**Hand-over after the visit to the carton packers, for the design office**

Two people there lift cartons onto pallets all day, and their backs are going. They want a collaborative palletizing robot arm on its own station, working beside people without a fence.

- **Work:** cartons of 420 x 165 x 163 mm, up to 8 kg, six a minute, two shifts. The packing line hands them over lengthwise, 770 mm above the floor.
- **Pallets:** two, 1,000 x 1,200 x 140 mm, their long sides facing across a gap of 750 mm. Beside them the base must stay in that gap. Trucks fetch them from the end opposite the infeed. Each takes six layers of sixteen interlocked cartons.
- **Rating:** 12 kg at the tool flange, gripper included. Reach 1,300 mm from shoulder axis to tool axis. The flange is ISO 9409-1-50-4-M6, so that their own grippers fit.
- **Handling:** the last carton of a row goes in tilted, up to 20° in any direction.
- **Safety:** ISO 10218-1 and ISO/TS 15066. A power cut may neither drop a carton nor let the arm sink.
- **Site:** dusty, up to 40 °C; IP54 for the arm. One 230 V, 16 A socket, and air at 6 bar.
- **Mass:** two fitters lift the arm, so 50 kg at most. The goods lift takes 350 kg for the whole station.
- **Numbers:** 300 stations a year at a factory cost of about 15,000 euro.

We build packaging machines. Tooling for the whole product is capped at 80,000 euro, and two fitters put each arm together by hand.

## Design

## The far corner of the bottom layer

With 750 mm between the pallets, the outermost cartons lie up to 1,355 mm from the base's axis, beyond the arm's 1,300. The stack's top is at 140 + 6 x 163 = 1,118 mm. I therefore size the layout by the distance from shoulder to wrist at the worst place. The links are 607 and 568 mm, 1,175 together, and the wrist adds 125 to make 1,300.

| Option | Needed of 1,175 mm | Verdict |
|---|---|---|
| Cups straight under the flange | 1,288 | out of reach |
| Cups 162 mm beside it, arm on the 130 mm deck | 1,575 | out of reach |
| The same, on a lifting column | 1,088 | a seventh drive to save 80 mm; the cost aim rules it out |
| The same, arm's foot fixed at 887 mm | 1,168 | chosen |

At 887 mm the wrist works from 423 mm below the shoulder to 392 above it, so bottom and top layers are almost equally hard.

Five axes would lay a level carton at any angle. The sideways tilt needs the sixth.

The links lie side by side, 126 mm apart, so the forearm passes the upper arm. The wrist brings the tool back to within 1 mm of the upper arm's plane, so a load under the flange hardly twists that link.

## What each axis must hold

At full stretch the payload alone asks 12 x 9.81 x 1.46 = 172 N m of J2. With the arm's own weight I estimate 356, and 176 at J3. J1 carries no weight, but stops about 46 kg m² from 120°/s in 0.5 s: 46 x 4.19 = 193 N m. With the gripper tilted 20°, J4's lever is 0.413 m: 49 N m, plus about 3 for J6. That lever is 0.126 m longer than with a level gripper, which adds 15 N m at J2 and J3.

| Axis | Worst load, N m | Motor x ratio x 0.8 | Rated / peak | Brake x ratio |
|---|---|---|---|---|
| J1 | 193 | 3.4 x 120 x 0.8 = 326 | 280 / 420 | 480 |
| J2 | 356, tilted 371 | 326 | 280 / 420 | 480 |
| J3 | 176, tilted 191 | 1.9 x 100 x 0.8 = 152 | 130 / 200 | 300 |
| J4 | 52 | 0.6 x 100 x 0.8 = 48 | 40 / 60 | 80 |
| J5 | 35 | 48 | 40 / 60 | 80 |
| J6 | under 20 | 48 | 40 / 60 | 80 |

J2, J3 and J4 exceed their rating at the extremes, but by these estimates stay under their peak. J3's size at J2 would fail: 200 N m against 356. J1's crossed roller bearing takes J2's whole moment, and J2's brake slips only at 480 N m, so it must be ordered for at least 500. J3 has a brake of 3 N m, for 3 x 100 = 300: one of 2 N m would hold 200 against 191, too little to stop a sinking forearm. It makes J3's housing 5 mm longer, and J3's gear must be ordered to bear the 300. The other gears must likewise bear their brakes' 480 and 80, which are more than their peaks of 420 and 60.

Stress is low. The upper arm's waist, 108 mm outside and 99 inside, sees 356,000 x 54 / 1.96 million = 10 MPa. The forearm's, 74 and 66, sees 12. Even trebled at a hole's edge, that stays under the 60 MPa or so that A356-T6 bears in fatigue. Stiffness sets these diameters. The 200 x 200 x 6 pedestal tilts by 0.05 mrad at 420 N m, or 0.07 mm at the cups.

## One joint in three sizes

Gears with 3 arcminutes of play would let the cups wander 1.3 mm at 1.46 m. I take hollow strain wave gears, each with a frameless motor, a spring-applied brake and two encoders in line. All six joints share this layout in drums of 152, 121 and 95 mm, and J1 to J3 share one drive board. That serves cost and tooling.

A stainless tube runs from the output flange back through the motor to the second encoder. It carries the harness and lets a monitor check the output against the motor. In J1 to J3 an aluminium bridge leads the transistors' heat into the housing.

Links meet in spigots with 0.06 mm of play, a dowel in a slot and twelve radial screws under a silicone band. Two fitters can do that by hand.

## Holding and feeding cartons

Eight 60 mm cups hold about 90 N each at 0.5 bar of vacuum. I estimate 38 N on the worst one in a hard stop. The ejector's valve is normally open, so a power cut leaves the vacuum on while the air lasts.

Roller tops lie at 764 mm, 6 below the packing line. One motor roller drives six others by round belts. A small cylinder holds the second carton back while the first is lifted.

## Pieces and processes

| Pieces | Material | Process, and what it asks |
|---|---|---|
| Joint housings, elbow housing | aluminium A356 | gravity die cast, 300 to 900 a year of each; 4.5 mm walls, seats turned |
| Upper arm, forearm | A356 | sand cast; the inside is wider than its mouths, so it needs a sand core |
| Foot | A356 | sand cast, turned |
| Output flanges | 7075-T6 | turned, hard anodised for the seal |
| Motor shafts | 42CrMo4 | turned, hardened, ground |
| Output shafts | stainless 304 | ends turned on tube, seats ground |
| Bearing plates, carriers, tool flange, gripper | 6061-T6 | turned or milled |
| Caps | PC-ABS | injection moulded; drafted ribs |
| Hose clamps | PA12 | powder printed; no tool for four sizes |
| Deck, pedestal | S235 | sawn and cut, welded; arm plate ground afterwards |
| Cabinet walls, doors | DC01, 2 mm | laser cut, bent, coated |
| Conveyor sides, stop, gate plate | S235 | laser cut, the stop also bent, zinc plated |

Reducers, motors, brakes, encoders, bearings, controller, valves, cups and rollers are bought.

## Wires inside, air outside

The controller turns 230 V into 48 V for the arm. Power and signals pass the hollow shafts from board to board. Strain reliefs at both ends of each shaft keep the twist inside it, away from the plugs.

The stop button kills the conveyor at once. The arm slows for 0.5 s, then two contactors and the brake supply open.

Air runs in a 20 mm corrugated hose outside the arm, which takes the 8 mm air tube and needs a bend radius of 3 x 20 = 60 mm. One of 32 mm would need 96, and the loop at the shoulder gives only about 75. The last clamp grips the hose. In the other three it slides through flared eyes of 26 mm, so the elbow's arch trades length with a loop at the shoulder.

## Putting it together

1. Build each joint aside: rotor, bearings and reducer from the front, then brake, encoders and board from the rear.
2. Weld the deck, then fit controller, cabinet and conveyor.
3. Bolt down the foot and work outward, spigot by spigot.
4. Plug the harness, close the caps, and add gripper and hose.
5. On site, level the deck on its four jack screws, then shim and anchor it.

For service, each cap comes off with four screws under a stuck-on cover, and the cabinet doors lift out.

## Check against the brief

The model below has no safety scanners. They must be in it before it is released.

| Target | Verdict |
|---|---|
| 12 kg | not shown: with the gripper tilted, I estimate 371 of 420 N m at J2 and 191 of 200 at J3, too close for a guess; brief duty at full stretch. The arm's weights must be summed from the model, and J2 or J3 strengthened if they ask it. The gripper's estimated 4 kg leave just the carton's 8, so it must be weighed, and lightened if it is heavier |
| 1,300 mm reach | met: 607 + 568 + 125 |
| Six layers, both pallets | reach met only with the pallets exactly in place, 1,168 of 1,175 mm, if the carton is gripped within about 8 mm of its middle; the 24 mm off it that the model shows would need 1,190 at the far corner, and serve only nearer places; a pallet set 8 mm too far out uses up the margin as well, so it needs floor stops, which aren't in the model yet; the hose's clearance to be tested |
| Six a minute | to be tested; two swings of 120° take 3 of the 10 s at full speed, and longer while the scanners slow the arm |
| Two shifts, 40 °C | not shown; the gears' life and the motors' heat must be worked out from a cycle's mean torques, then tested |
| Base in the 750 mm gap, trucks' end free | met: the deck is 730 mm wide; the cross bar for the pallet sensors, 1,170 mm with its caps, lies past the pallets' ends at the infeed. Mains lead and air tube leave at the trucks' end, and must be led clear of the wheels |
| Line at 770 mm | met: 764 |
| Tilt of 20° | J4's torque met, 52 of 60 N m, briefly, J2's and J3's open as above; missed at the outermost places, where leaning the wrist outward takes 338 x sin 20° = 115 mm and 7 remain. Question to the buyer: may the outermost cartons go in first and level, and only those nearer the arm be tilted? |
| Tool flange | met: four M6 and a 6 mm dowel hole on a 50 mm circle, 63 mm spigot, 31.5 mm recess |
| Power cut | brakes hold on paper, closest at J2 with 480 against 371 N m; carton to be tested, and the buyer asked how long the air outlasts a cut |
| ISO 10218-1, ISO/TS 15066 | missed; contact is sensed from motor current, but at 120°/s the arm carries 0.5 x 46 x 2.09² = 100 J, far too much to strike anyone with: safety laser scanners, placed where no stack hides anyone, must slow it when someone comes near. From the deck the stacks hide whoever stands at their outer sides, so some scanners must stand beyond the pallets, clear of the trucks. Their places, their fields and the slow speed, which costs cartons a minute, are still to be worked out, and then the whole to be tested |
| IP54 | gaskets and lip seals fitted; to be tested |
| One socket, 6 bar | met: the controller gives at most 48 x 34 + 24 x 4 = 1,728 W continuously, of the socket's 3,680, and about 350 W on average; ejector and regulator are for 6 bar |
| Arm 50 kg, station 350 kg | met by estimate: 40 and 281 |
| 15,000 euro; tooling 80,000 | not costed; parts and tools must be priced before release; shared joints, sand-cast links, printed clamps and the fixed pedestal serve them |

These weak spots remain:

- **Hose:** an elbow folded more than 30° backward pinches it to a radius of about 60 mm, which leaves nothing over the 60 that it needs. The arm has no hard stops, so the controller's limit must end J3's way there; the model lets it fold on to 160°. Nor has the hose slack for full turns of the other axes, which the model allows too: the controller must bar them as well.
- **Shoulder loop:** it bends to about 75 mm, where the hose needs 60, but comes within about 12 mm of a full right-hand stack. Friction in the eyes may also tighten the elbow's arch. Both need a trial on the first station.
- **J2 and J3:** at full stretch, with the gripper tilted, J2 has only 420 - 371 = 49 N m left to start or stop with, and hard starts can ask more than J3's 200. The controller softens both, and slows the arm near full stretch; what that costs in cartons a minute is to be tested.

design.py (build123d, millimetres) builds the pieces and their assembly, and ends with product, the parts list, where each made piece names the folder of its shop programs. Its other words: bodies: what moves as one, the first standing still; joins: how the copies of a body hold; joints: a tree, each at 0 in the pose drawn; couples: gears, screws, belts and cables; cables: drawn only; order: each copy with the way it comes from, and how far; show: about six seconds of the product at work; yearly: how many are made in a year; spec: the ratings, loads, sizes and flows of such a product; drives: what moves each axis; tools: tool points with their payload. Part 1 of 5:

FILE: design.py
"""Palletizing station: a six-axis collaborative arm (12 kg, 1,300 mm) with a vacuum gripper, on a cabinet between two pallets."""

import functools
import math
from collections import defaultdict
from dataclasses import dataclass
from typing import NamedTuple

from build123d import *


# ---------------------------------------------------------------- axes and pose
SHOULDER_HEIGHT, UPPER_ARM, FOREARM = 176.5, 607, 568
UPPER_ARM_SIDE, FOREARM_SIDE, WRIST_SIDE, WRIST = 192, 66, 191, 125  # offsets from J1's plane; J4 to J6
SWING, LEAN, DROOP, GRIPPER_TURN = 19.5, 11.3, 25.1, 4  # degrees
GAP = 0.5  # between two links that turn on each other
LEAD = 0.5  # lead-in chamfer
SLIP, RIM_PLAY, GLUE, PRESS, BEARING_PLAY, SHAFT_FIT = 0.04, 0.15, 0.06, 0.03, 0.03, 0.015  # on the diameter
PITCH = {2.5: 0.45, 3: 0.5, 4: 0.7, 5: 0.8, 6: 1.0, 8: 1.25, 10: 1.5, 20: 1.5}
CLEAR = {2.5: 2.9, 3: 3.4, 4: 4.5, 5: 5.5, 6: 6.6, 8: 9.0}
SINK = 2.24  # ISO 10642 head over its thread
CLINCH = {4: (5.4, 7.9, 2), 5: (6.4, 8.7, 2), 6: (8.7, 11, 4)}  # self-clinching nuts: hole, body, height
WASHER = 1.6  # ISO 7089 M8
DIAMOND_PLAY, DIAMOND_LAND, DIAMOND_FLANK = 0.03, 0.3, 30  # a diamond pin's head: play in its hole, width of a land over the pin's size, degrees of a flank
DIAMOND_PRESS = 0.02  # its shank, ground to r6, in a hole reamed H7


# ---------------------------------------------------------------- link ends
@dataclass(frozen=True)
class Socket:
    """The end of a link: it takes a spigot, clocked by a dowel in a slot and drawn tight all round by radial screws under a band."""

    outside: float
    bore: float
    band: float  # width
    groove: float  # depth under the band
    wall: float  # of the spigot
    screw: int
    screw_length: int
    screws: int
    pin: tuple  # the dowel: size, length

    spigot = property(lambda k: k.band)
    depth = property(lambda k: k.band + 4)
    rebate = property(lambda k: k.outside - 2 * k.groove)
    throat = property(lambda k: k.bore - 4)
    slot = property(lambda k: (k.pin[0] + SLIP, (k.band + k.pin[0]) / 2 + 0.5))  # width, depth


BAND_STRETCH = 0.02  # share by which a band is moulded under its groove
SPIGOT_PLAY, PIN_PROUD = 0.06, 5
BIG = Socket(outside=144, bore=126, band=13, groove=2.5, wall=10, screw=5, screw_length=16, screws=12, pin=(6, 12))
MID = Socket(outside=114, bore=96, band=11, groove=2, wall=9, screw=4, screw_length=16, screws=12, pin=(4, 10))
FORE = Socket(outside=98, bore=80, band=11, groove=2, wall=9, screw=4, screw_length=16, screws=12, pin=(4, 10))
LITTLE = Socket(outside=88, bore=72, band=9, groove=1.5, wall=7, screw=3, screw_length=12, screws=12, pin=(4, 10))


# ---------------------------------------------------------------- joints
@dataclass(frozen=True)
class Board:
    """A drive board, with all its sockets on top."""

    radius: float
    flat: float  # at +x: the harness passes here
    edge: float  # at +y and -y: the leads of motor, brake and encoders pass here
    hole: float
    posts: float  # radius of the four standoffs
    inlet: float  # x of the sockets on the shaft's side
    outlet: float  # x of the sockets on the branch's side
    power: tuple  # y of each side's power sockets
    bus: float  # y of each side's signal socket
    motor: tuple  # x of the motor's sockets
    slot: float  # length of the rear wall's slot for their plugs
    hub: float  # radius of the cable plate's middle
    relief: int  # the hole in it for the strain relief
    track: float  # radius of the output encoder's ring
    window: float  # width of the carrier's openings for the leads

    leads = property(lambda b: b.edge - 4.5)  # y of the motor's sockets, and -y of those for brake and encoders
    head = property(lambda b: b.track + 6)  # radius of the read head


BIG_BOARD = Board(radius=52, flat=44, edge=46, hole=22, posts=38.5, inlet=-42, outlet=31, power=(-13, 13), bus=0, motor=(-7, 7), slot=22, hub=14, relief=16, track=21, window=44)
SMALL_BOARD = Board(radius=39, flat=33, edge=34.5, hole=18, posts=28.5, inlet=-30, outlet=23, power=(-7,), bus=6, motor=(0,), slot=15, hub=12, relief=11, track=15, window=30)
BOARD_THICK, PLATE_THICK, PLATE_ARM = 1.6, 1.5, 9
POWER_PINS, MOTOR_PINS, PIN_HOLE, BUS_PINS, BUS_HOLE = 5, 3.5, 1.8, 2, 0.75
LEAD_SOCKETS, KEYPAD_SOCKET = {"brake": -11, "output encoder": -1.5, "motor encoder": 9.5}, (16, 0)
POWER_PLUG, MOTOR_PLUG, PLUG_WIDTH, SOCKET_HEIGHT, PLUG_HEIGHT = 10.2, 11.4, 5.2, 7, 11  # XT30, MR30
BUS_HEIGHT, SIGNAL_HEIGHT = 8, 4  # JST PH, JST GH
HEAT_WIDTH, HEAT_LAND, HEAT_END, HEAT_FOOT, HEAT_SPREAD = 45, (17, 27.5), 39, 4.5, 27  # the heat bridge; y of its land and its end; degrees to its screws
HEAT_PAD, HEAT_GAP = 1.5, 1.2  # the thermal pad, free and squeezed
GRIPS = {2: 7.5, 1: 5.5, 0: 3}  # bore of a closed strain relief, a little under the bundle, by the pairs of power wires in it
RELIEF_FLATS, RELIEF_HEAD, RELIEF_SHANK, RELIEF_BARB, RELIEF_PLAY = {16: 14, 11: 10}, 2.5, 6, 0.35, 0.1  # across the flats, by its hole
ANCHOR_SPAN, LINER, LINER_TIGHT = 28, 1, 0.1  # between the harness anchor's screws; wall and oversize of the liner in an output shaft


@dataclass(frozen=True)
class Drum:
    """The outside of a housing. z runs from its output face to its cap, x along its branch."""

    diameter: float
    taper: float  # length over which it narrows to the output face
    centre: float  # z of the branch
    branch: float  # length of the branch
    blend: float
    seam: float  # z of the slanted seam on the axis
    end: Socket  # on the output side
    side: Socket  # in the branch

    radius = property(lambda d: d.diameter / 2)


@dataclass(frozen=True)
class Joint(Drum):
    """One size of joint. All below its drum is inside it."""

    size: int  # of the strain wave gear
    ratio: int
    cap: float  # height over the seam
    flange: float  # z of the output bearing's inner ring
    reducer: float  # outside diameter
    roller: tuple  # crossed roller bearing: race diameter, bore, width
    hub: tuple  # of its inner ring: diameter, length
    cup: float  # z of the flexible cup's floor
    spline: float  # length of the circular spline
    flex: float  # diameter of the flexible cup
    reducer_bolts: tuple  # count, thread, length, circle
    flange_bolts: tuple
    dowel: int
    plate: float  # thickness of the bearing plate
    motor: tuple  # outside, bore, stack, end winding
    bearing: tuple  # number, bore, outside
    shaft_bore: float
    tube: tuple  # output shaft: outside, bore
    relief: int  # the hole for the strain relief in its mouth
    tail_bearing: tuple  # of the output shaft: number, bore, outside
    seal: float  # bore of the output flange's lip seal
    shaft_seal: tuple  # between wave generator and output shaft: outside, width
    brake: tuple  # outside, length, bolt circle, screw length
    lead_slot: float  # y of the slot for the motor's plug
    carrier_screw: int  # length
    standoffs: tuple  # under the board, the cable plate and the cap
    board: Board
    coils: int = 12
    magnets: int = 10
    grooves: tuple = (0, 0)  # for the end windings: depth in the bearing plate and in the rear wall

    z_tip = property(lambda j: -GAP - j.end.spigot)
    z_hub = property(lambda j: j.flange - j.hub[1])
    z_roller = property(lambda j: j.flange + 1 + j.roller[2])
    z_reducer = property(lambda j: j.z_roller + j.spline)
    z_seat = property(lambda j: j.z_reducer + j.plate)
    z_stack = property(lambda j: j.z_seat - j.grooves[0] + MOTOR_GAP + j.motor[3])
    z_stack_end = property(lambda j: j.z_stack + j.motor[2])
    z_wall = property(lambda j: j.z_stack_end + j.motor[3] + MOTOR_GAP - j.grooves[1])
    z_rear = property(lambda j: j.z_wall + BEARING_WIDTH + LIP)
    z_encoder = property(lambda j: j.z_rear + j.brake[1])
    z_track = property(lambda j: j.z_encoder + READER_THICK + READ_GAP)
    z_tail = property(lambda j: j.z_track + RING_THICK)
    z_tail_bearing = property(lambda j: j.z_tail + 1 + CARRIER_LIP)
    z_head = property(lambda j: j.z_tail_bearing + TAIL_WIDTH)
    z_carrier = property(lambda j: j.z_head + HEAD_RECESS)
    z_ring = property(lambda j: j.z_head + READER_THICK + READ_GAP)
    z_board = property(lambda j: j.z_carrier + j.standoffs[0])
    z_plate = property(lambda j: j.z_board + BOARD_THICK + j.standoffs[1])
    z_boss = property(lambda j: j.z_plate + PLATE_THICK + j.standoffs[2])
    z_cam = property(lambda j: j.z_reducer - 1 - round(j.flex / 5))
    nose = property(lambda j: j.bearing[1] - 1)  # both ends of the motor shaft
    track_seat = property(lambda j: j.bearing[1] - 2)  # of the motor encoder's ring
    flats = property(lambda j: j.bearing[1] - 3)
    barrel = property(lambda j: j.bearing[1] + 3)  # the rotor's seat
    winding_room = property(lambda j: (j.motor[1], j.motor[0] - 2 * STATOR_SHOULDER))  # inside, outside
    tube_seat = property(lambda j: j.tail_bearing[1])  # both ends of the output shaft


WALL, BEARING_WIDTH, LIP, PAD, CAST_FILLET = 4.5, 7, 2, 2, 3
MOTOR_GAP, STATOR_SHOULDER = 1, 1.5  # from end windings and rotor to the housing and the bearing plate; width of the stator's stop
SHIM = 0.3  # picked from 0.1 to 0.5, to leave the motor shaft 0.05 of end play
READER_THICK, READ_GAP, RING_THICK, SET_SCREW = 2, 0.5, 5, (3, 6)
TAIL_WIDTH, TAIL_PLAY, CARRIER_LIP, HEAD_RECESS, CARRIER_SPREAD, CARRIER_DOWEL = 4, 0.02, 1, 1, 20, (3, 8)
BRAKE_GAP, DISC_HUB, DISC_FLOAT = 0.2, 1, 1  # at each face of the released disc; from the rear wall to its hub; from there to the flats' shoulders
LEAD_SLOT = (6.5, 3)  # width, corner
SEAL_WIDTH, SEAL_LIP, DUST_COLLAR = 4, 0.15, 1.5
SEAM_SLANT, GASKET, GASKET_GAP, GASKET_WIDTH = 20, 3, 2, 4
SLOPE = math.tan(math.radians(SEAM_SLANT))
CAP_WALL, CAP_TOP, CAP_BOSS, COVER_THICK, COVER_SIZE, CAP_ISLAND, SQUARENESS = 2.5, 3, 7.6, 1, 0.7, 16, 2.6
RIB, RIB_DRAFT, RIB_SPREAD, RIB_END, RIB_PLAY = 1.2, 0.5, 12, (2.3, 5), 0.5  # its end: width, length under the seam

LARGE = Joint(
    diameter=152, taper=15, centre=96, branch=95.5, blend=6, seam=149, end=BIG, side=BIG, size=32, ratio=120, cap=59,
    flange=7, reducer=138, roller=(100, 50, 24), hub=(90, 6), cup=16, spline=26, flex=81, reducer_bolts=(12, 6, 60, 125), flange_bolts=(8, 8, 25, 76), dowel=6,
    plate=6, motor=(115, 74, 25, 7.5), bearing=(6807, 35, 47), shaft_bore=27, tube=(22, 17), relief=16, tail_bearing=(6704, 20, 27), seal=130, shaft_seal=(28, 4),
    brake=(70, 21, 62, 30), lead_slot=45, carrier_screw=40, standoffs=(8, 20, 18), board=BIG_BOARD)
MEDIUM = Joint(
    diameter=121, taper=3, centre=64, branch=76, blend=3, seam=110, end=MID, side=MID, size=25, ratio=100, cap=41,
    flange=5, reducer=107, roller=(78, 40, 17), hub=(67, 11), cup=9, spline=17, flex=63, reducer_bolts=(10, 5, 45, 96), flange_bolts=(8, 6, 16, 58), dowel=5,
    plate=5, motor=(85, 62, 20, 5.5), bearing=(6806, 30, 42), shaft_bore=22, tube=(18, 14), relief=11, tail_bearing=(6703, 17, 23), seal=100, shaft_seal=(24, 3),
    brake=(65, 21, 54, 30), lead_slot=36.5, carrier_screw=40, standoffs=(8, 8, 8), board=BIG_BOARD, coils=18, magnets=16, grooves=(2, 4))
SMALL = Joint(
    diameter=95, taper=9, centre=60.5, branch=64, blend=6, seam=99, end=LITTLE, side=LITTLE, size=17, ratio=100, cap=49,
    flange=5, reducer=80, roller=(57, 28, 15), hub=(50, 6), cup=11, spline=15, flex=43, reducer_bolts=(12, 3, 40, 72), flange_bolts=(6, 4, 16, 42), dowel=4,
    plate=5, motor=(65, 42, 14, 5), bearing=(6805, 25, 37), shaft_bore=18, tube=(16, 12), relief=11, tail_bearing=(6702, 15, 21), seal=72, shaft_seal=(22, 3),
    brake=(49, 14, 43, 25), lead_slot=27, carrier_screw=35, standoffs=(8, 8, 18), board=SMALL_BOARD)

# The elbow casting takes J3's output, and J3's cap.
ELBOW_WEB, ELBOW_WEB_THICK, ELBOW_WINDOW, ELBOW_STANDOFF = 76, 9, 64, 45
ELBOW = Drum(
    diameter=MEDIUM.diameter, taper=MEDIUM.taper, centre=UPPER_ARM_SIDE - MEDIUM.centre - GAP - FOREARM_SIDE, branch=76, blend=3,
    seam=ELBOW_WEB + ELBOW_STANDOFF - (MEDIUM.z_plate - MEDIUM.seam), end=MID, side=FORE)
KEY_CAP_EXTRA, KEYPAD, LIGHT_CIRCLE, LIGHT = 12, 32, 42, 3  # the taller cap of J6


# ---------------------------------------------------------------- links, foot, tool flange
@dataclass(frozen=True)
class Link:
    length: float
    waist: float
    waist_at: float
    lands: tuple  # straight at each end
    wall: float
    ends: tuple
    clamps: tuple  # the hose clamps, from each end
    hose: float  # degrees from the dowels to the hose


UPPER = Link(UPPER_ARM - LARGE.branch - MEDIUM.branch, waist=108, waist_at=270, lands=(36, 47), wall=4.5, ends=(BIG, MID), clamps=(24, 36), hose=90)
LOWER = Link(FOREARM - ELBOW.branch - SMALL.branch, waist=74, waist_at=260, lands=(36, 32), wall=4, ends=(FORE, LITTLE), clamps=(25, 21), hose=-90)
BRIDGE_WIDTH, BRIDGE_HOLE = 7, 16  # harness bracket

FOOT_HEIGHT = SHOULDER_HEIGHT - LARGE.centre - GAP
FOOT_DIAMETER, FOOT_RIM, FOOT_FLARE, FOOT_CIRCLE, FOOT_SCALLOP, FOOT_SEAT = 190, 10, 64, 170, 18, 12
FOOT_COVER, FOOT_COVER_THICK, FOOT_COVER_CIRCLE = 148, 3, 135
FOOT_PLUG_Z, FOOT_PLUG_FACE, FOOT_PLUG_SPOT, FOOT_DOWEL = 40, 72, 26, 8
DOWEL_SEAT, DOWEL_DEPTH, DOWEL_SLOT = FOOT_DOWEL + 0.03, 9, 2  # one dowel slips into a hole, the other into a slot so much longer that points to it

# ISO 9409-1-50-4-M6
TOOL_LENGTH, TOOL_SPIGOT, TOOL_CIRCLE, TOOL_RECESS, TOOL_RECESS_DEPTH, TOOL_DOWEL = 50.5, 63, 50, 31.5, 6, 6
TOOL_BODY, TOOL_SHOULDER, TOOL_FLOOR, TOOL_PLUG_Z = 38, 44, 32, 26
TOOL_BOARD, TOOL_FLAT, TOOL_POSTS, TOOL_STANDOFF, TOOL_OUTLET = 62, 27, 25, 6, 20
TOOL_PLUG_TURN, TOOL_PLUG_FACE, TOOL_PLUG_SPOT, TOOL_PLUG_PITCH = 90, 43, 13, 1  # degrees from the dowel; the spot face and thread of an M8 x 1 socket

HOSE, HOSE_STAND, CLAMP_WIDTH, CLAMP_THICK, CLAMP_SLIT, CLAMP_EAR, EYE, EYE_WIDTH = 20, 35, 18, 5, 6, 15, 36, 26
CLAMP_LUG, CLAMP_SCREW_OUT = 7, 10
EYE_THROAT, EYE_MOUTH = 26, 32  # of an eye in which the hose slides and tilts
EYE_GRIP, EYE_LEAD = HOSE - 0.4, 1.5  # bore and lead-in of the eye that holds it
HOSE_FLANGE, HOSE_PORT, HOSE_SEAT, HOSE_BOLTS, HOSE_HOLE = 5, 10, 18, 56, 14  # the sockets at both its ends
HOSE_FOOT = (24, 3)  # the recess under a socket, for the grommet's rim: diameter, depth

# ---------------------------------------------------------------- gripper: z = 0 on the tool flange, x from the cups to the flange
GRIP_OFFSET, GRIP_SHIFT, GRIP_ARM_THICK = 162, 6, 10
GRIP_HEAD, GRIP_NECK, GRIP_TAIL, SPACER_LENGTH = (76, 150), 110, (84, 134), 60
GRIP_WINDOW, GRIP_SPIGOT_HEIGHT, SPACER_BORE = (58, 64), 5, 22
COLUMN_D, COLUMN_BORE, COLUMN_CIRCLE, COLUMN_LENGTH = 60, 40, 50, 86
BLOCK, BLOCK_CORNER, FITTING_PITCH = (110, 255, 32), 10, (53, 190)
BLOCK_POCKETS, POCKET_DEPTH = ((38, 243), (98, 46)), 24  # they cross between the cups
CUP_D, CUP_HEIGHT, CUP_X, CUP_Y, G14, G14_PITCH = 60, 38, 31, (96, 34), 13.157, 1.337  # two rows of four with G1/4 stems
GALLERY, GALLERY_PLUG = 90, (10, 1, 8)  # its length; its plug's thread, pitch and length
EJECTOR, EJECTOR_HOLES, EJECTOR_EAR = (62, 104, 26), 88, 22

# ---------------------------------------------------------------- station: J1's axis is x = y = 0
DECK, DECK_TOP, DECK_THICK = (730, 1210), 130, 10
RAIL, RAIL_WALL, RAIL_ROWS = (60, DECK_TOP - DECK_THICK), 4, (-575, -100, 100, 575)
CROSS_BAR, CROSS_BAR_WIDTH, CROSS_BAR_WALL, ANCHORS, PALLET_SENSOR_X = 1160, 40, 3, (-350, -250, 250, 350), 513
CABINET, CABINET_TOP, SHEET, TOP_THICK, FOLD, DOOR_DEPTH, DOOR_GAP = (400, DECK[1]), 830, 2, 3, 30, 18, 4
BEND_RADIUS = 2
PEDESTAL, PEDESTAL_WALL, ARM_PLATE, ARM_LEVEL = 200, 6, 19.5, 887  # the plate is ground flat after welding
COLLAR, COLLAR_THICK, COLLAR_SCREWS = 240, 10, 110
BUTTONS, BUTTON_Y, LAMP_AT, LATCHES, LATCH_Y, PANEL_HOLE = (-39, 37, 113), 551, (-16, 430), (-115, 115), -556, 22.5
CABLE_AT, CABLE_HOLE, HOSE_AT, WALL_HOLE, GLAND_HOLE, WALL_HOLE_Z, AIR_X = (0, 190), 20, (70, 230), 16, 16.5, 190, 60
CONTROLLER, CONTROLLER_AT, VALVE_Z, VALVE = (160, 360, 400), (60, 330), 380, (100, 27, 18)
CONTACTOR, CONTACTOR_EAR, CONTACTOR_X, CONTACTOR_Z, DUMP_VALVE, DUMP_Z = (55, 122, 120), (12, 4), 45, 660, 70, 470  # on the pedestal
REGULATOR_X, REGULATOR_Z, AIR_HOLES = -20, 600, (-90, -130)  # outside, on the rear
REAR_UNITS, REAR_UNIT_Z = (("Main switch", 110), ("Key switch", 40), ("Panel socket", -30), ("Panel socket", -100)), 720
JACK, JACK_LENGTH, JACK_NUT, JACKS_AT = 10, 160, 8.4, (150, 530)  # in the cabinet's corners; with 21 mm of stroke they level the deck, which is then shimmed and anchored
ANCHOR_LUG, ANCHOR_LUG_X, ANCHOR_HOLE = (60, 70, 10), 250, 14  # at the rear
EARTH_X, EARTH_Y, EARTH_Z, LUG = -90, 480, 260, 1
EARTH_STUD, TOOTHED_WASHER, SIDE_STUD_Y, DOOR_STUD_X, TOP_STUD_Y = (6, 16), 0.7, -200, -150, 112  # the top's lies under the collar
KEY_NOTCH = (3.2, 13)  # IEC 60947-5-1 key recess of a 22 mm hole: width, reach from the centre
BAR_CAP = (5, 15)  # outside and inside the cross bar
SLEEVE, SLEEVE_WALL = 20, 3  # round the anchors
SENSOR, SENSOR_HOLES = (20, 32, 12), 25.4
KEEPER, KEEPER_X, KEEPER_SCREW, KEEPER_PIN, KEEPER_PITCH = (30, 60, 6), -182, 10, -7, 40
DOOR_PIN, DOOR_PIN_LENGTH, DOOR_PLAY = 6, 16, 0.5

CONVEYOR_WIDTH, CONVEYOR_END, CONVEYOR_LENGTH, SIDE_THICK, SIDE_HEIGHT = 304, -DECK[1] / 2, 540, 6, 100
ROLLER_D, ROLLER_LENGTH, ROLLER_Z, ROLLER_FIRST, ROLLER_PITCH, ROLLERS, AXLE = 38, 286, 745, 52, 72, 7, 12
MOTOR_ROLLER, ROLLER_MOTOR, BELT, BELT_GROOVES = 4, (32, 200), 4, (137, 131)
SIDE_TOP, STOP_THICK, STOP_HEIGHT, STOP_LEG, STOP_TOP, STOP_BOLTS = ROLLER_Z + 20, 3, 75, 34, 790, 740
LEG, LEG_WALL, LEG_TOP, LEGS_AT, LEG_BOLTS, BRACE_Z = 40, 2, 718, (88, 484), (680, 704), 120
LEG_FOOT, INSERT, INSERT_RIM, FOOT_STUD = 30, 25, 4, 56  # levelling feet
GUIDE_D, GUIDE_X, GUIDE_Z, GUIDE_END, GUIDE_STRAIGHT = 12, 91.5, 820, 4, 470
GUIDE_FLARE, GUIDE_BEND, GUIDE_MOUTH = 15, 40, 55  # degrees, radius, length
BRACKETS_AT = ((-1, 88), (1, 88), (-1, 376), (1, 448))  # side, distance from the cabinet
BRACKET_X, BRACKET_BOLTS, CARTON_SENSOR_AT, GATE_AT, GATE_Z = 205, (728, 750), 160, 448, 796
GATE_SHIFT, GATE_STROKE = 22, 50  # from its bolts to the cylinder, which presses on the second carton
SHELF, SHELF_LEG, SHELF_TOP = (28, 40, 3), 34, SIDE_TOP + 6  # under the carton sensor

CARTON, PALLET, PALLET_X, LAYER, LAYER_SHIFT = (420, 165, 163), (1000, 1200, 140), 375, (1008, 1174), 32


# ================================================================ helpers
UP = (Align.CENTER, Align.CENTER, Align.MIN)
DOWN = (Align.CENTER, Align.CENTER, Align.MAX)
FLIP = Rot(180, 0, 0)


def frame(origin, x, z):
    return Location(Plane(origin, x_dir=x, z_dir=z))


def chamfered(corners):
    """Corners (r, z) or (r, z, chamfer) as plain points."""
    points = []
    for k, (r, z, *size) in enumerate(corners):
        if not size:
            points.append((r, z))
            continue
        for other in (corners[k - 1], corners[(k + 1) % len(corners)]):
            share = size[0] / math.hypot(other[0] - r, other[1] - z)
            points.append((r + (other[0] - r) * share, z + (other[1] - z) * share))
    return points


def section(corners):
    """Half of a turned shape."""
    with BuildSketch(Plane.XZ) as sketch:
        Polygon(*chamfered(corners), align=None)
    return sketch.sketch


def cast_section(corners):
    """Half of a cored shape, from corners (r, z) or (r, z, fillet)."""
    with BuildSketch(Plane.XZ) as sketch:
        Polygon(*[corner[:2] for corner in corners], align=None)
        for r, z, radius in (corner for corner in corners if len(corner) == 3):
            fillet(sketch.vertices().sort_by_distance((r, z))[0], radius)
    return Rot(0, 0, 180) * sketch.sketch


def ring(inside, outside, z0, z1, edge=0):
    size = (edge,) if edge else ()
    return section([(inside / 2, z0), (outside / 2, z0, *size), (outside / 2, z1, *size), (inside / 2, z1)])


def circle_of(count, diameter, z=0, start=0, flip=False):
    """Places on a bolt circle. Each one's z points out of its hole."""
    return [Rot(0, 0, start + 360 * k / count) * Pos(diameter / 2, 0, z) * (FLIP if flip else Pos()) for k in range(count)]


def radial(socket, diameter, z):
    return [Rot(0, 0, 360 * (k + 0.5) / socket.screws) * Pos(diameter / 2, 0, z) * Rot(0, 90, 0) for k in range(socket.screws)]


class Holes(NamedTuple):
    """A pattern of holes: plain, keyed (with a notch), reamed, dowel (blind and reamed), sunk (for a countersunk screw), tapped (right through) or blind (tapped)."""

    places: list
    kind: str
    size: float
    depth: float
    fine: float = 0  # the pitch, if it isn't the usual one
    reach: float = 0  # of the drill, where it runs on past the thread

    pitch = property(lambda h: h.fine or PITCH.get(h.size, G14_PITCH))
    core = property(lambda h: round((h.size - h.pitch) * 20) / 20)
    drilled = property(lambda h: h.reach or h.depth + 3 * h.pitch)


def drill(*patterns):
    """Takes patterns of holes out of the piece that is being built."""
    for holes in patterns:
        with Locations(*holes.places):
            Cylinder((CLEAR[holes.size] if holes.kind == "sunk" else holes.size) / 2, holes.depth, align=DOWN, mode=Mode.SUBTRACT)
            if holes.kind == "blind":
                Cylinder(holes.core / 2, holes.drilled, align=DOWN, mode=Mode.SUBTRACT)
            if holes.kind == "keyed":
                Box(*KEY_NOTCH, holes.depth, align=(Align.CENTER, Align.MIN, Align.MAX), mode=Mode.SUBTRACT)
            if holes.kind == "sunk":
                head = SINK * holes.size / 2
                add(Pos(0, 0, 1 - head) * Solid.make_cone(1, head + 0.3, head - 0.7), mode=Mode.SUBTRACT)


def socket_screws(socket, at=Pos()):
    """A socket's frame lies in its rim, with z into it."""
    return [at * place for place in radial(socket, socket.rebate, socket.band / 2)]


def socket_holes(socket, at=Pos()):
    return Holes(socket_screws(socket, at), "sunk", socket.screw, (socket.rebate - socket.bore) / 2 + 1)


def spigot_pin(socket, at):
    return at * Pos(socket.bore / 2, 0, socket.band / 2) * Rot(0, 90, 0)


def spigot_holes(socket, at, solid=False):
    """For the radial screws and the dowel: through a spigot's wall, or blind in a solid one."""
    screws, pin = [at * place for place in radial(socket, socket.bore, socket.band / 2)], [spigot_pin(socket, at)]
    if solid:
        reach = socket.screw_length - (socket.rebate - socket.bore) / 2
        return [Holes(screws, "blind", socket.screw, reach + 1.5 * PITCH[socket.screw]), Holes(pin, "dowel", socket.pin[0], socket.pin[1] - PIN_PROUD + 2)]
    return [Holes(screws, "tapped", socket.screw, socket.wall + 1), Holes(pin, "reamed", socket.pin[0], socket.wall + 1)]


def socket_bore(socket):
    return [(socket.bore / 2 + LEAD, 0), (socket.bore / 2, LEAD), (socket.bore / 2, socket.depth), (socket.throat / 2, socket.depth)]


def cut_slot(socket, at=Pos()):
    """Open to the socket's rim, it takes the spigot's dowel."""
    with Locations(at * Pos(socket.throat / 2, 0, 0)):
        Box((socket.outside - socket.throat) / 2, *socket.slot, align=(Align.MIN, Align.CENTER, Align.MIN), mode=Mode.SUBTRACT)


def cut_socket(socket, at):
    """The bore, the band's rebate and the slot of a socket."""
    axis = Axis(at.position, Plane(at).z_dir)
    revolve(at * section([(0, 0), *socket_bore(socket), (0, socket.depth)]), axis, mode=Mode.SUBTRACT)
    revolve(at * ring(socket.rebate, socket.outside + 2, -1, socket.band), axis, mode=Mode.SUBTRACT)
    cut_slot(socket, at)


def squircle(half, power=SQUARENESS, z=0, slope=0):
    """A rounded square, which may lie on a slant."""
    points = []
    for k in range(48):
        x, y = math.cos(k * math.pi / 24), math.sin(k * math.pi / 24)
        r = half / (abs(x) ** power + abs(y) ** power) ** (1 / power)
        points.append((r * x, r * y, z + slope * r * x))
    outline = Edge.make_spline(points, periodic=True)
    return Face(Wire([outline.trim(0, 0.5), outline.trim(0.5, 1)]))


def two_flats(diameter, across, z):
    with BuildSketch(Plane.XY.offset(z)) as sketch:
        Circle(diameter / 2)
        Rectangle(across, diameter + 2, mode=Mode.INTERSECT)
    return sketch.sketch


# ================================================================ housings
def branch_frame(drum):
    return frame((drum.branch, 0, drum.centre), (0, 0, 1), (-1, 0, 0))


def seam_plane(drum, below=0):
    return Plane((0, 0, drum.seam), x_dir=(1, 0, SLOPE), z_dir=(-SLOPE, 0, 1)).offset(-below)


def drum_skin(drum, stock=0):
    """Barrel and branch with their blend, cut at the seam; stock lengthens all three ends."""
    top = drum.seam + drum.radius
    neck = drum.end.outside / 2
    nose = [(0, -stock), (neck, -stock)] if stock else [(0, 0)]
    with BuildPart() as skin:
        revolve(Rot(0, 0, 180) * section([*nose, (neck, 0), (drum.radius, drum.taper), (drum.radius, top), (0, top)]), Axis.Z)
        with BuildSketch(Plane.YZ):
            with Locations((0, drum.centre)):
                Circle(drum.side.outside / 2)
        extrude(amount=drum.branch + stock)
        fillet(skin.edges().filter_by(GeomType.BSPLINE), drum.blend)
        split(bisect_by=seam_plane(drum, GASKET_GAP - stock), keep=Keep.BOTTOM)
    return skin.part


def housing_bore(j):
    """The seats of reducer, stator and rear bearing."""
    stator, bearing = j.motor[0] / 2, (j.bearing[2] + BEARING_PLAY) / 2
    return chamfered([
        (j.reducer / 2 + LEAD, 0), (j.reducer / 2, LEAD), (j.reducer / 2, j.z_seat), (stator, j.z_seat, LEAD), (stator, j.z_stack_end),
        (stator - STATOR_SHOULDER, j.z_stack_end), (stator - STATOR_SHOULDER, j.z_wall), (bearing, j.z_wall, LEAD), (bearing, j.z_wall + BEARING_WIDTH),
        (bearing - LIP, j.z_wall + BEARING_WIDTH), (bearing - LIP, j.z_rear)])


def pad_radius(j):
    return j.board.posts + 5


def core_radius(drum, stock):
    """A core leaves a tenth of the machining stock on the barrel's wall."""
    return drum.radius - WALL - stock / 10


def housing_room(j, stock=0, past=1):
    """What the core leaves behind the rear wall and in the branch, round the inner barrel."""
    bolted, slim, floor, pad = j.reducer / 2 + 3.5, j.motor[0] / 2 + WALL, j.z_rear - PAD, pad_radius(j)
    step, inside, top = j.z_seat + 3 * j.reducer_bolts[1] + 3, core_radius(j, stock), j.seam + SLOPE * j.radius + past
    inner = [(0, j.z_rear + stock), (pad, j.z_rear + stock), (pad, floor, 1.6), (slim, floor), (slim, step + 4, CAST_FILLET), (bolted, step - 2), (bolted, 0), (0, 0)]
    with BuildPart() as room:
        with BuildSketch(Plane.YZ):
            with Locations((0, j.centre)):
                Circle(j.side.throat / 2)
        extrude(amount=j.branch + past)
        revolve(cast_section([(0, floor), (inside, floor, CAST_FILLET), (inside, top), (0, top)]), Axis.Z)
        revolve(cast_section(inner), Axis.Z, mode=Mode.SUBTRACT)
    return room.part


def posts(board, z=0):
    return circle_of(4, 2 * board.posts, z, 45)


def reducer_bolts(j, z):
    return circle_of(j.reducer_bolts[0], j.reducer_bolts[3], z, 180 / j.reducer_bolts[0], flip=True)


def brake_bolts(j, z):
    return circle_of(3, j.brake[2], z)


def carrier_bolts(j, z):
    return [place for side in (-1, 1) for place in circle_of(2, 2 * j.board.posts, z, side * CARRIER_SPREAD)]


def carrier_dowel(j):
    return Pos(-j.board.posts, 0, j.z_rear)


def housing_holes(j):
    wall = j.z_rear - j.z_wall
    return [
        Holes(reducer_bolts(j, j.z_seat), "blind", j.reducer_bolts[1], j.reducer_bolts[1] + 8),
        Holes(carrier_bolts(j, j.z_rear) + brake_bolts(j, j.z_rear), "tapped", 3, wall),
        Holes([carrier_dowel(j)], "reamed", CARRIER_DOWEL[0], wall),
        socket_holes(j.side, branch_frame(j))]


def make_housing(j):
    with BuildPart() as housing:
        add(drum_skin(j))
        add(housing_room(j), mode=Mode.SUBTRACT)
        revolve(section([(0, 0), *housing_bore(j), (0, j.z_rear)]), Axis.Z, mode=Mode.SUBTRACT)
        if j.grooves[1]:
            revolve(ring(*j.winding_room, j.z_wall, j.z_wall + j.grooves[1]), Axis.Z, mode=Mode.SUBTRACT)
        with BuildSketch(Plane.XY.offset(j.z_wall)):
            with Locations((0, j.lead_slot)):
                RectangleRounded(j.board.slot, *LEAD_SLOT)
        extrude(amount=j.z_rear - j.z_wall, mode=Mode.SUBTRACT)
        cut_socket(j.side, branch_frame(j))
        drill(*housing_holes(j))
    return housing.part


def elbow_room(stock=0, past=1):
    """What the core leaves on both sides of the web, and in the branch."""
    inside, throat, window, pad = core_radius(ELBOW, stock), ELBOW.end.throat / 2, ELBOW_WINDOW / 2, pad_radius(MEDIUM)
    under, floor, top = ELBOW_WEB - ELBOW_WEB_THICK, ELBOW_WEB - PAD, ELBOW.seam + SLOPE * ELBOW.radius + past
    shelf = ELBOW.radius - WALL - CAST_FILLET - 1  # where the web ends in the branch
    hub = [(window, under), (window, ELBOW_WEB + stock), (pad, ELBOW_WEB + stock), (pad, floor, 1.6)]
    with BuildPart() as room:
        with BuildSketch(Plane.YZ):
            with Locations((0, ELBOW.centre)):
                Circle(ELBOW.side.throat / 2)
        extrude(amount=ELBOW.branch + past)
        revolve(cast_section([(0, floor), (inside, floor, CAST_FILLET), (inside, top), (0, top)]), Axis.Z)
        revolve(cast_section([(0, -past), (throat, -past), (throat, ELBOW.end.depth + 2), (inside, ELBOW.end.depth + 9, CAST_FILLET), (inside, under, CAST_FILLET), (0, under)]), Axis.Z)
        revolve(ring(0, ELBOW_WINDOW + 4, under, floor), Axis.Z)
        revolve(cast_section([*hub, (shelf, floor), (shelf, under)]), Axis.Z, mode=Mode.SUBTRACT)
    return room.part


def elbow_holes():
    return [Holes(posts(BIG_BOARD, ELBOW_WEB), "tapped", 3, ELBOW_WEB_THICK), socket_holes(ELBOW.end), socket_holes(ELBOW.side, branch_frame(ELBOW))]


def make_elbow_housing():
    with BuildPart() as elbow:
        add(drum_skin(ELBOW))
        add(elbow_room(), mode=Mode.SUBTRACT)
        revolve(section([(0, 0), *socket_bore(ELBOW.end), (0, ELBOW.end.depth)]), Axis.Z, mode=Mode.SUBTRACT)
        revolve(section(elbow_rebate() + [(ELBOW.radius + 4, 0)]), Axis.Z, mode=Mode.SUBTRACT)
        cut_slot(ELBOW.end)
        cut_socket(ELBOW.side, branch_frame(ELBOW))
        drill(*elbow_holes())
    return elbow.part


def elbow_rebate():
    end = ELBOW.end
    return [(end.rebate / 2, 0), (end.rebate / 2, end.band), (end.outside / 2, end.band), (ELBOW.radius, end.band + 1), (ELBOW.radius + 4, end.band + 1)]


# ================================================================ caps: z = 0 in the seam, on the axis
def cap_body(j, extra=0, wall=0, top=0):
    """From the barrel's round at the seam to a rounded square; with wall and top, the room inside."""
    height, narrow = j.cap + extra - top, extra / 300
    rows = [(1, 2, 0, SLOPE), (0.95 - narrow / 2, 2.2, height / 2, SLOPE / 2), (0.885 - narrow, SQUARENESS, height, 0)]
    with BuildPart() as body:
        loft([squircle(share * j.radius - wall, power, z, slope) for share, power, z, slope in rows])
        fillet(body.faces().sort_by(Axis.Z)[-1].edges(), round(j.radius / 9) - wall)
    return body.part


def cap_screws(j, extra=0):
    return posts(j.board, j.cap + extra - COVER_THICK)


def lights(z=0):
    return circle_of(4, LIGHT_CIRCLE, z, 45)


def cap_ribs(j, width, height):
    """Eight ribs, from their ends under the seam."""
    inside = j.radius - WALL - RIB_PLAY - RIB_END[0]
    with BuildPart() as ribs:
        for place in circle_of(4, 2 * inside, start=45 - RIB_SPREAD) + circle_of(4, 2 * inside, start=45 + RIB_SPREAD):
            with BuildSketch(Pos(0, 0, SLOPE * place.position.X - RIB_END[1]) * place):
                Rectangle(width, RIB, align=(Align.MIN, Align.CENTER))
            extrude(amount=height, taper=-RIB_DRAFT)
    return ribs.part


def rib_ends(j):
    """They pass the gasket, and centre the cap in its housing's bore."""
    with BuildPart() as ends:
        add(cap_ribs(j, RIB_END[0], RIB_END[1] + 3))
        tips = [face for face in ends.faces().filter_by(Plane.XY) if face.normal_at().Z < 0]
        chamfer([max(face.edges(), key=lambda edge: math.hypot(edge.center().X, edge.center().Y)) for face in tips], 1)
    return ends.part


def cap_room(j, extra=0):
    """The inside of a cap, round its four bosses and its ribs."""
    boss, ceiling, r = j.z_boss - j.seam + extra, j.cap + extra - CAP_TOP, CAP_BOSS / 2
    with BuildPart() as room:
        add(cap_body(j, extra, CAP_WALL, CAP_TOP))
        for place in posts(j.board):
            profile = cast_section([(0, boss), (r, boss), (r + 0.2, ceiling, 0.7), (r + 1.2, ceiling), (r + 1.2, ceiling + 1), (0, ceiling + 1)])
            revolve(place * profile, Axis(place.position, (0, 0, 1)), mode=Mode.SUBTRACT)
        add(cap_ribs(j, 2 * WALL, ceiling + j.radius / 2), mode=Mode.SUBTRACT)
    return room.part


def cap_outside(j, extra=0):
    """The outside of a cap, with the cover's recess round an island, and the countersinks; the taller cap has holes for key and lights in its place."""
    top = j.cap + extra
    with BuildPart() as outside:
        add(cap_body(j, extra))
        extrude(squircle(COVER_SIZE * j.radius, z=top - COVER_THICK), 2 * COVER_THICK, dir=(0, 0, 1), mode=Mode.SUBTRACT)
        if not extra:
            extrude(squircle(CAP_ISLAND, z=top - COVER_THICK), COVER_THICK, dir=(0, 0, 1))
        drill(Holes(cap_screws(j, extra), "sunk", 3, j.seam + j.cap - COVER_THICK - j.z_boss))
        if extra:
            drill(Holes([Pos(0, 0, top)], "plain", KEYPAD, CAP_TOP), Holes(lights(top), "plain", LIGHT, CAP_TOP))
    return outside.part


def make_cap(j, extra=0):
    with BuildPart() as cap:
        add(cap_outside(j, extra))
        add(cap_room(j, extra), mode=Mode.SUBTRACT)
        add(rib_ends(j))
    return cap.part


def make_screw_cover(j, keyed=False):
    """A ring round the cap's island, or round the keypad with a bay for each light."""
    with BuildPart() as cover:
        extrude(squircle(COVER_SIZE * j.radius - 1), COVER_THICK, dir=(0, 0, 1))
        if keyed:
            with BuildSketch():
                Circle(KEYPAD / 2 + 3)
                for angle in (45, -45):
                    SlotCenterToCenter(LIGHT_CIRCLE + 2, LIGHT + 3, rotation=angle)
            extrude(amount=COVER_THICK, mode=Mode.SUBTRACT)
        else:
            extrude(squircle(CAP_ISLAND + GAP), COVER_THICK, dir=(0, 0, 1), mode=Mode.SUBTRACT)
    return cover.part


def make_cap_gasket(j):
    long, short = j.radius / math.cos(math.radians(SEAM_SLANT)) - 0.3, j.radius - 0.3
    with BuildPart() as gasket:
        with BuildSketch():
            Ellipse(long, short)
            Ellipse(long - GASKET_WIDTH, short - GASKET_WIDTH, mode=Mode.SUBTRACT)
        extrude(amount=GASKET)
    return gasket.part


def make_band(socket):
    """As moulded; stretched into its groove, it stands about 1 mm proud."""
    with BuildPart() as band:
        revolve(ring(socket.rebate * (1 - BAND_STRETCH), socket.outside, 0.1, socket.band - 0.1), Axis.Z)
    return band.part


# ================================================================ inside a joint; all in the housing's coordinates
OUTPUT_END = Pos(0, 0, -GAP) * FLIP  # the socket that the output flange goes into


def flange_profile(j):
    """From the tip: spigot and dust collar. From the back: the seal's track, and the seats of the reducer's hub and the output shaft."""
    spigot, collar, track, back = (j.end.bore - SPIGOT_PLAY) / 2, j.reducer / 2 - 0.3, j.seal / 2, j.flange - GAP
    hub, seat = j.hub[0] / 2, j.tube_seat / 2
    front = [(spigot - LEAD, j.z_tip), (spigot, j.z_tip + LEAD), (spigot, -GAP), (collar, -GAP)]
    rear = [(track - LEAD, back), (track, back - 2 * LEAD), (track, DUST_COLLAR - GAP), (collar, DUST_COLLAR - GAP)]
    return front, rear, [(hub + LEAD, back), (hub, back - LEAD), (hub, j.z_hub), (seat + 0.3, j.z_hub), (seat, j.z_hub - 0.3), (seat, j.z_tip)]


def flange_bolts(j, z):
    return circle_of(j.flange_bolts[0], j.flange_bolts[3], z, 180 / j.flange_bolts[0], flip=True)


def flange_dowel(j, z):
    return [Pos(j.flange_bolts[3] / 2, 0, z) * FLIP]


def anchor_bolts(z, flip=False):
    return circle_of(2, ANCHOR_SPAN, z, flip=flip)


def flange_holes(j):
    thick, anchor = j.z_hub - j.z_tip, anchor_bolts(j.z_tip, flip=True)
    return [
        Holes(flange_bolts(j, j.z_tip), "plain", CLEAR[j.flange_bolts[1]], thick), Holes(flange_dowel(j, j.z_tip), "reamed", j.dowel, thick),
        Holes(anchor, "blind", 3, 6) if j is LARGE else Holes(anchor, "tapped", 3, thick), *spigot_holes(j.end, OUTPUT_END, solid=True)]


def make_output_flange(j):
    front, rear, inside = flange_profile(j)
    with BuildPart() as flange:
        revolve(section(front + rear[::-1] + inside), Axis.Z)
        drill(*flange_holes(j))
    return flange.part


def output_shaft_profile(j, stock=0):
    """Stock is left for grinding on the seats of flange and tail bearing; a cone leads the shaft seal's lip on."""
    seat, body, tail, end = (j.tube_seat + PRESS) / 2, j.tube[0] / 2, (j.tube_seat - TAIL_PLAY) / 2, j.z_ring + RING_THICK
    cone = j.z_tail_bearing - LEAD
    return [
        (seat - 0.3, j.z_tip), (seat + stock, j.z_tip + 0.8 + 3 * stock), (seat + stock, j.z_hub), (body, j.z_hub),
        (body, cone - 3), (tail + stock, cone - 3 * stock / (body - tail)), (tail + stock, end - 0.8 - 3 * stock), (tail - 0.3, end)]


def make_output_shaft(j):
    outside = output_shaft_profile(j)
    with BuildPart() as shaft:
        revolve(section([(j.tube[1] / 2, outside[0][1], LEAD), *outside, (j.tube[1] / 2, outside[-1][1], LEAD)]), Axis.Z)
    return shaft.part


def make_shaft_liner(j):
    """The twisting wires slide on it. Its flared end lies on the shaft's tail; its other end stands behind the strain relief."""
    outside, start, end = (j.tube[1] + LINER_TIGHT) / 2, j.z_tip + RELIEF_SHANK + 1, j.z_ring + RING_THICK
    with BuildPart() as liner:
        revolve(section([
            (outside - LINER, start), (outside, start, 0.4), (outside, end), (outside + 1.2, end), (outside + 1.2, end + LINER), (outside - LINER, end + LINER, LINER)]), Axis.Z)
    return liner.part


def bearing_plate_profile(j):
    """Outside and inside, both from the hub's end. The rim has play: the plate centres itself on the wave generator before it is screwed tight."""
    seat, rim, hub = (j.bearing[2] + BEARING_PLAY) / 2, (j.reducer - RIM_PLAY) / 2, j.bearing[2] / 2 + 2.5
    lip, top = j.z_reducer + LIP - SHIM, min(j.z_reducer + LIP + BEARING_WIDTH, j.z_stack - MOTOR_GAP)
    outside = chamfered([(hub - 0.3, top), (hub, top - 0.3), (hub, j.z_seat), (rim, j.z_seat, 0.8), (rim, j.z_reducer)])
    return outside, [(seat + LEAD, top), (seat, top - LEAD), (seat, lip), (seat - LIP, lip), (seat - LIP, j.z_reducer)]


def bearing_plate_holes(j):
    return Holes(reducer_bolts(j, j.z_reducer), "plain", CLEAR[j.reducer_bolts[1]], j.plate)


def make_bearing_plate(j):
    outside, inside = bearing_plate_profile(j)
    with BuildPart() as plate:
        revolve(section(outside + inside[::-1]), Axis.Z)
        if j.grooves[0]:
            revolve(ring(*j.winding_room, j.z_seat - j.grooves[0], j.z_seat), Axis.Z, mode=Mode.SUBTRACT)
        drill(bearing_plate_holes(j))
    return plate.part


def bearing_seats(j):
    return [(j.z_reducer + LIP, j.z_reducer + LIP + BEARING_WIDTH), (j.z_wall, j.z_wall + BEARING_WIDTH)]

def motor_shaft_profile(j, stock=0):
    """From the wave generator's end; stock is left on the seats of wave generator, bearings and rotor for grinding."""
    nose, seat, barrel, collar = (j.nose - GLUE) / 2, (j.bearing[1] + SHAFT_FIT) / 2 + stock, (j.barrel - GLUE) / 2, j.barrel / 2 + 2
    track, ((a, b), (c, d)) = (j.track_seat - GLUE) / 2, bearing_seats(j)
    return [
        (nose - LEAD, j.z_cam), (nose + stock, j.z_cam + LEAD + stock), (nose + stock, a - 1 + 2 * stock), (seat, a + 2 * stock), (seat, b),
        (barrel + stock, b), (barrel + stock, j.z_stack_end), (collar, j.z_stack_end), (collar, j.z_stack_end + 2), (barrel, j.z_stack_end + 2),
        (barrel, c), (seat, c), (seat, d - 2 * stock), (nose, d + 1), (nose, j.z_track), (track, j.z_track), (track, j.z_tail - 0.3), (track - 0.3, j.z_tail)]


def shaft_flats(j):
    return [(j.z_cam, j.z_reducer - 1), (j.z_rear + DISC_HUB - DISC_FLOAT, j.z_tail)]


def make_motor_shaft(j):
    with BuildPart() as shaft:
        revolve(section([(j.shaft_bore / 2, j.z_cam), *motor_shaft_profile(j), (j.shaft_bore / 2, j.z_tail)]), Axis.Z)
        for start, end in shaft_flats(j):
            with Locations(*circle_of(2, j.flats - GLUE, start)):
                Box(3, j.nose, end - start, align=(Align.MIN, Align.CENTER, Align.MIN), mode=Mode.SUBTRACT)
    return shaft.part


def head_bolts(board, z):
    return circle_of(2, board.track + board.head, z, 30)


def heat_bolts(z):
    return [Rot(0, 0, 90 + side * HEAT_SPREAD) * Pos(BIG_BOARD.posts, 0, z) for side in (-1, 1)]


def carrier_profile(j):
    """The inside from the top: the seats of read head and tail bearing; and from the foot: the room round the brake."""
    head, seat, room, ceiling = j.board.head, (j.tail_bearing[2] + BEARING_PLAY) / 2, j.brake[0] / 2 + 0.5, j.z_tail_bearing - CARRIER_LIP
    seats = [
        (head + 0.3, j.z_carrier), (head, j.z_carrier - 0.3), (head, j.z_head), (seat + 0.3, j.z_head), (seat, j.z_head - 0.3), (seat, j.z_tail_bearing),
        (seat - CARRIER_LIP, j.z_tail_bearing), (seat - CARRIER_LIP, ceiling)]
    return seats, [(room + LEAD, j.z_rear), (room, j.z_rear + LEAD), (room, ceiling)]


def carrier_window(j):
    """Width and height of the two openings for the leads."""
    return j.board.window, j.brake[1] + 4


def carrier_holes(j):
    cooled = [Holes(heat_bolts(j.z_carrier), "tapped", 3, j.z_carrier - j.z_rear - carrier_window(j)[1])] if j.board is BIG_BOARD else []
    return cooled + [
        Holes(carrier_bolts(j, j.z_carrier), "plain", CLEAR[3], j.z_carrier - j.z_rear), Holes(posts(j.board, j.z_carrier), "blind", 3, STUD + 1),
        Holes(head_bolts(j.board, j.z_head), "tapped", 2.5, TAIL_WIDTH + CARRIER_LIP), Holes([carrier_dowel(j) * FLIP], "dowel", CARRIER_DOWEL[0], CARRIER_DOWEL[1] / 2 + 2)]


def make_encoder_carrier(j):
    """It stands over the brake, and holds the output shaft's tail bearing and the read head in one line. The board stands on it."""
    (seats, room), (width, height), outside = carrier_profile(j), carrier_window(j), pad_radius(j)
    with BuildPart() as carrier:
        revolve(section([(outside, j.z_rear), (outside, j.z_carrier, LEAD), *seats, *room[::-1]]), Axis.Z)
        with Locations((0, 0, j.z_rear)):
            Box(width, 2 * outside + 2, height, align=UP, mode=Mode.SUBTRACT)
        drill(*carrier_holes(j))
    return carrier.part


HEAT_HEIGHT, HEAT_RELIEF = LARGE.standoffs[0] - HEAT_GAP, (BIG_BOARD.head + GAP, READER_THICK - HEAD_RECESS + GAP)  # its relief over the read head: radius, depth


def heat_outline(end):
    """Up to y = end, clear of the output encoder's ring."""
    with BuildSketch() as outline:
        with Locations((0, HEAT_LAND[0])):
            RectangleRounded(HEAT_WIDTH, end - HEAT_LAND[0], 2, align=(Align.CENTER, Align.MIN))
        Circle(BIG_BOARD.track + 1, mode=Mode.SUBTRACT)
    return outline.sketch


def make_heat_bridge():
    """Its land lies under the six transistors and their vias, its foot on the carrier. Bridge and carrier are bedded in thermal paste.

    From board to housing is about 1.5 K/W: the 12 W of J1 and J2 at rated torque keep the board 18 K over the housing.
    """
    with BuildPart() as bridge:
        extrude(heat_outline(HEAT_END), HEAT_HEIGHT)
        with Locations((0, HEAT_LAND[1], HEAT_FOOT)):
            Box(HEAT_WIDTH, HEAT_END, HEAT_HEIGHT, align=(Align.CENTER, Align.MIN, Align.MIN), mode=Mode.SUBTRACT)
        Cylinder(*HEAT_RELIEF, align=UP, mode=Mode.SUBTRACT)
        drill(heat_bridge_holes())
    return bridge.part


def heat_bridge_holes():
    return Holes(heat_bolts(HEAT_FOOT), "sunk", 3, HEAT_FOOT)


def make_thermal_pad():
    """It insulates the board from the heat bridge; drawn free."""
    with BuildPart() as pad:
        extrude(heat_outline(HEAT_LAND[1]), HEAT_PAD)
    return pad.part


def relief_hole(hole):
    """Its two flats keep a strain relief from turning."""
    return two_flats(hole, RELIEF_FLATS[hole], 0)


def make_cable_plate(board):
    with BuildPart() as plate:
        with BuildSketch() as outline:
            Circle(board.hub)
            for angle in (45, -45):
                SlotCenterToCenter(2 * board.posts, PLATE_ARM, rotation=angle)
            fillet([corner for corner in outline.vertices() if abs(corner.center().length - board.hub) < 0.01 and abs(corner.Y) > 1], 3)
        extrude(amount=PLATE_THICK)
        extrude(relief_hole(board.relief), PLATE_THICK, mode=Mode.SUBTRACT)
        drill(Holes(posts(board, PLATE_THICK), "plain", CLEAR[3], PLATE_THICK))
    return plate.part


def power_sockets(board):
    """First those on the shaft's side."""
    return [Pos(x, y, BOARD_THICK) * Rot(0, 0, 90) for x in (board.inlet, board.outlet) for y in board.power]


def motor_sockets(board):
    return [Pos(x, board.leads, BOARD_THICK) for x in board.motor]


def pin_holes(sockets, count, pitch, size):
    return Holes([at * Pos((k - (count - 1) / 2) * pitch, 0, 0) for at in sockets for k in range(count)], "plain", size, BOARD_THICK)


def bus_holes(*spots):
    return pin_holes([Pos(x, y, BOARD_THICK) * Rot(0, 0, 90) for x, y in spots], 5, BUS_PINS, BUS_HOLE)


def make_drive_board(board):
    with BuildPart() as pcb:
        with BuildSketch():
            Circle(board.radius)
            with Locations((board.flat, 0)):
                Rectangle(2 * board.radius, 2 * board.edge, align=(Align.MAX, Align.CENTER), mode=Mode.INTERSECT)
            Circle(board.hole / 2, mode=Mode.SUBTRACT)
        extrude(amount=BOARD_THICK)
        drill(Holes(posts(board, BOARD_THICK), "plain", 3.2, BOARD_THICK), bus_holes((board.inlet, board.bus), (board.outlet, board.bus)))
        drill(pin_holes(power_sockets(board), 2, POWER_PINS, PIN_HOLE), pin_holes(motor_sockets(board), 3, MOTOR_PINS, PIN_HOLE))
    return pcb.part


# ---------------------------------------------------------------- bought parts of a joint
def keyed_outline(length, inset, z):
    """Two corners are cut off, so that a plug goes in one way only."""
    with BuildSketch(Plane.XY.offset(z)) as outline:
        Rectangle(length - 2 * inset, PLUG_WIDTH - 2 * inset)
        chamfer(outline.vertices().group_by(Axis.X)[-1], 1.4 - inset / 2)
    return outline.sketch


def make_board_socket(length):
    with BuildPart() as socket:
        extrude(keyed_outline(length, 0, 0), SOCKET_HEIGHT)
        extrude(keyed_outline(length, 0.6, 2), SOCKET_HEIGHT, mode=Mode.SUBTRACT)
    return socket.part


def make_plug(length):
    with BuildPart() as plug:
        extrude(keyed_outline(length, 0.6, 2), SOCKET_HEIGHT - 2)
        extrude(keyed_outline(length, 0, SOCKET_HEIGHT), PLUG_HEIGHT - SOCKET_HEIGHT)
    return plug.part


def race(j, play):
    """The line between the rings of the crossed roller bearing, whose rollers lie in the vee."""
    r, middle, vee = j.roller[0] / 2 + play, j.z_roller - j.roller[2] / 2, j.roller[2] / 6
    return [(r, middle - vee), (r + vee, middle), (r, middle + vee)]


def reducer_head(j):
    return j.flange + 1 + j.reducer_bolts[1] + 0.5


def make_roller_outer(j):
    inside, outside, front = j.roller[0] / 2 + 0.05, (j.reducer - SLIP) / 2, j.flange + 1
    size = j.reducer_bolts[1]
    with BuildPart() as outer:
        revolve(section([(inside, front), *race(j, 0.05), (inside, j.z_roller), (outside, j.z_roller, 0.3), (outside, front, 0.3)]), Axis.Z)
        drill(Holes(reducer_bolts(j, front), "plain", CLEAR[size], j.roller[2]), Holes(reducer_bolts(j, front), "plain", 1.5 * size + 1.8, reducer_head(j) - front))
    return outer.part


def roller_thread(j):
    return j.flange_bolts[2] - (j.z_hub - j.z_tip) + 2.5


def make_roller_inner(j):
    """The flexible cup reaches through it to its hub."""
    bore, hub, outside, room, back = j.roller[1] / 2, (j.hub[0] - SLIP) / 2, j.roller[0] / 2, j.flex / 2 + 1, j.z_roller - 0.5
    with BuildPart() as inner:
        revolve(section([(bore, j.z_hub), (hub, j.z_hub, 0.3), (hub, j.flange), (outside, j.flange), *race(j, 0), (outside, back), (room, back), (room, j.cup), (bore, j.cup)]), Axis.Z)
        drill(Holes(flange_bolts(j, j.z_hub), "plain", j.flange_bolts[1], roller_thread(j)), Holes(flange_dowel(j, j.z_hub), "plain", j.dowel, j.dowel))
    return inner.part


def make_circular_spline(j):
    teeth, relief, outside = j.flex / 2 + 0.2, j.roller[0] / 2 + 1, (j.reducer - SLIP) / 2
    with BuildPart() as spline:
        revolve(section([(relief, j.z_roller), (outside, j.z_roller, 0.3), (outside, j.z_reducer, LEAD), (teeth, j.z_reducer), (teeth, j.z_cam), (relief, j.z_cam)]), Axis.Z)
        drill(Holes(reducer_bolts(j, j.z_roller), "plain", CLEAR[j.reducer_bolts[1]], j.spline))
    return spline.part


def make_flexspline(j):
    floor, cup, bore, boss = j.cup, j.flex / 2, j.tube[0] / 2 + 1, j.roller[1] / 2 + 3
    with BuildPart() as flexspline:
        revolve(section([
            (bore, floor), (boss, floor), (boss, floor + 1), (cup, floor + 1, 1), (cup, j.z_reducer - 1), (cup - 1, j.z_reducer - 1),
            (cup - 1, floor + 2, 0.6), (boss, floor + 2), (boss, floor + 3), (bore, floor + 3)]), Axis.Z)
    return flexspline.part
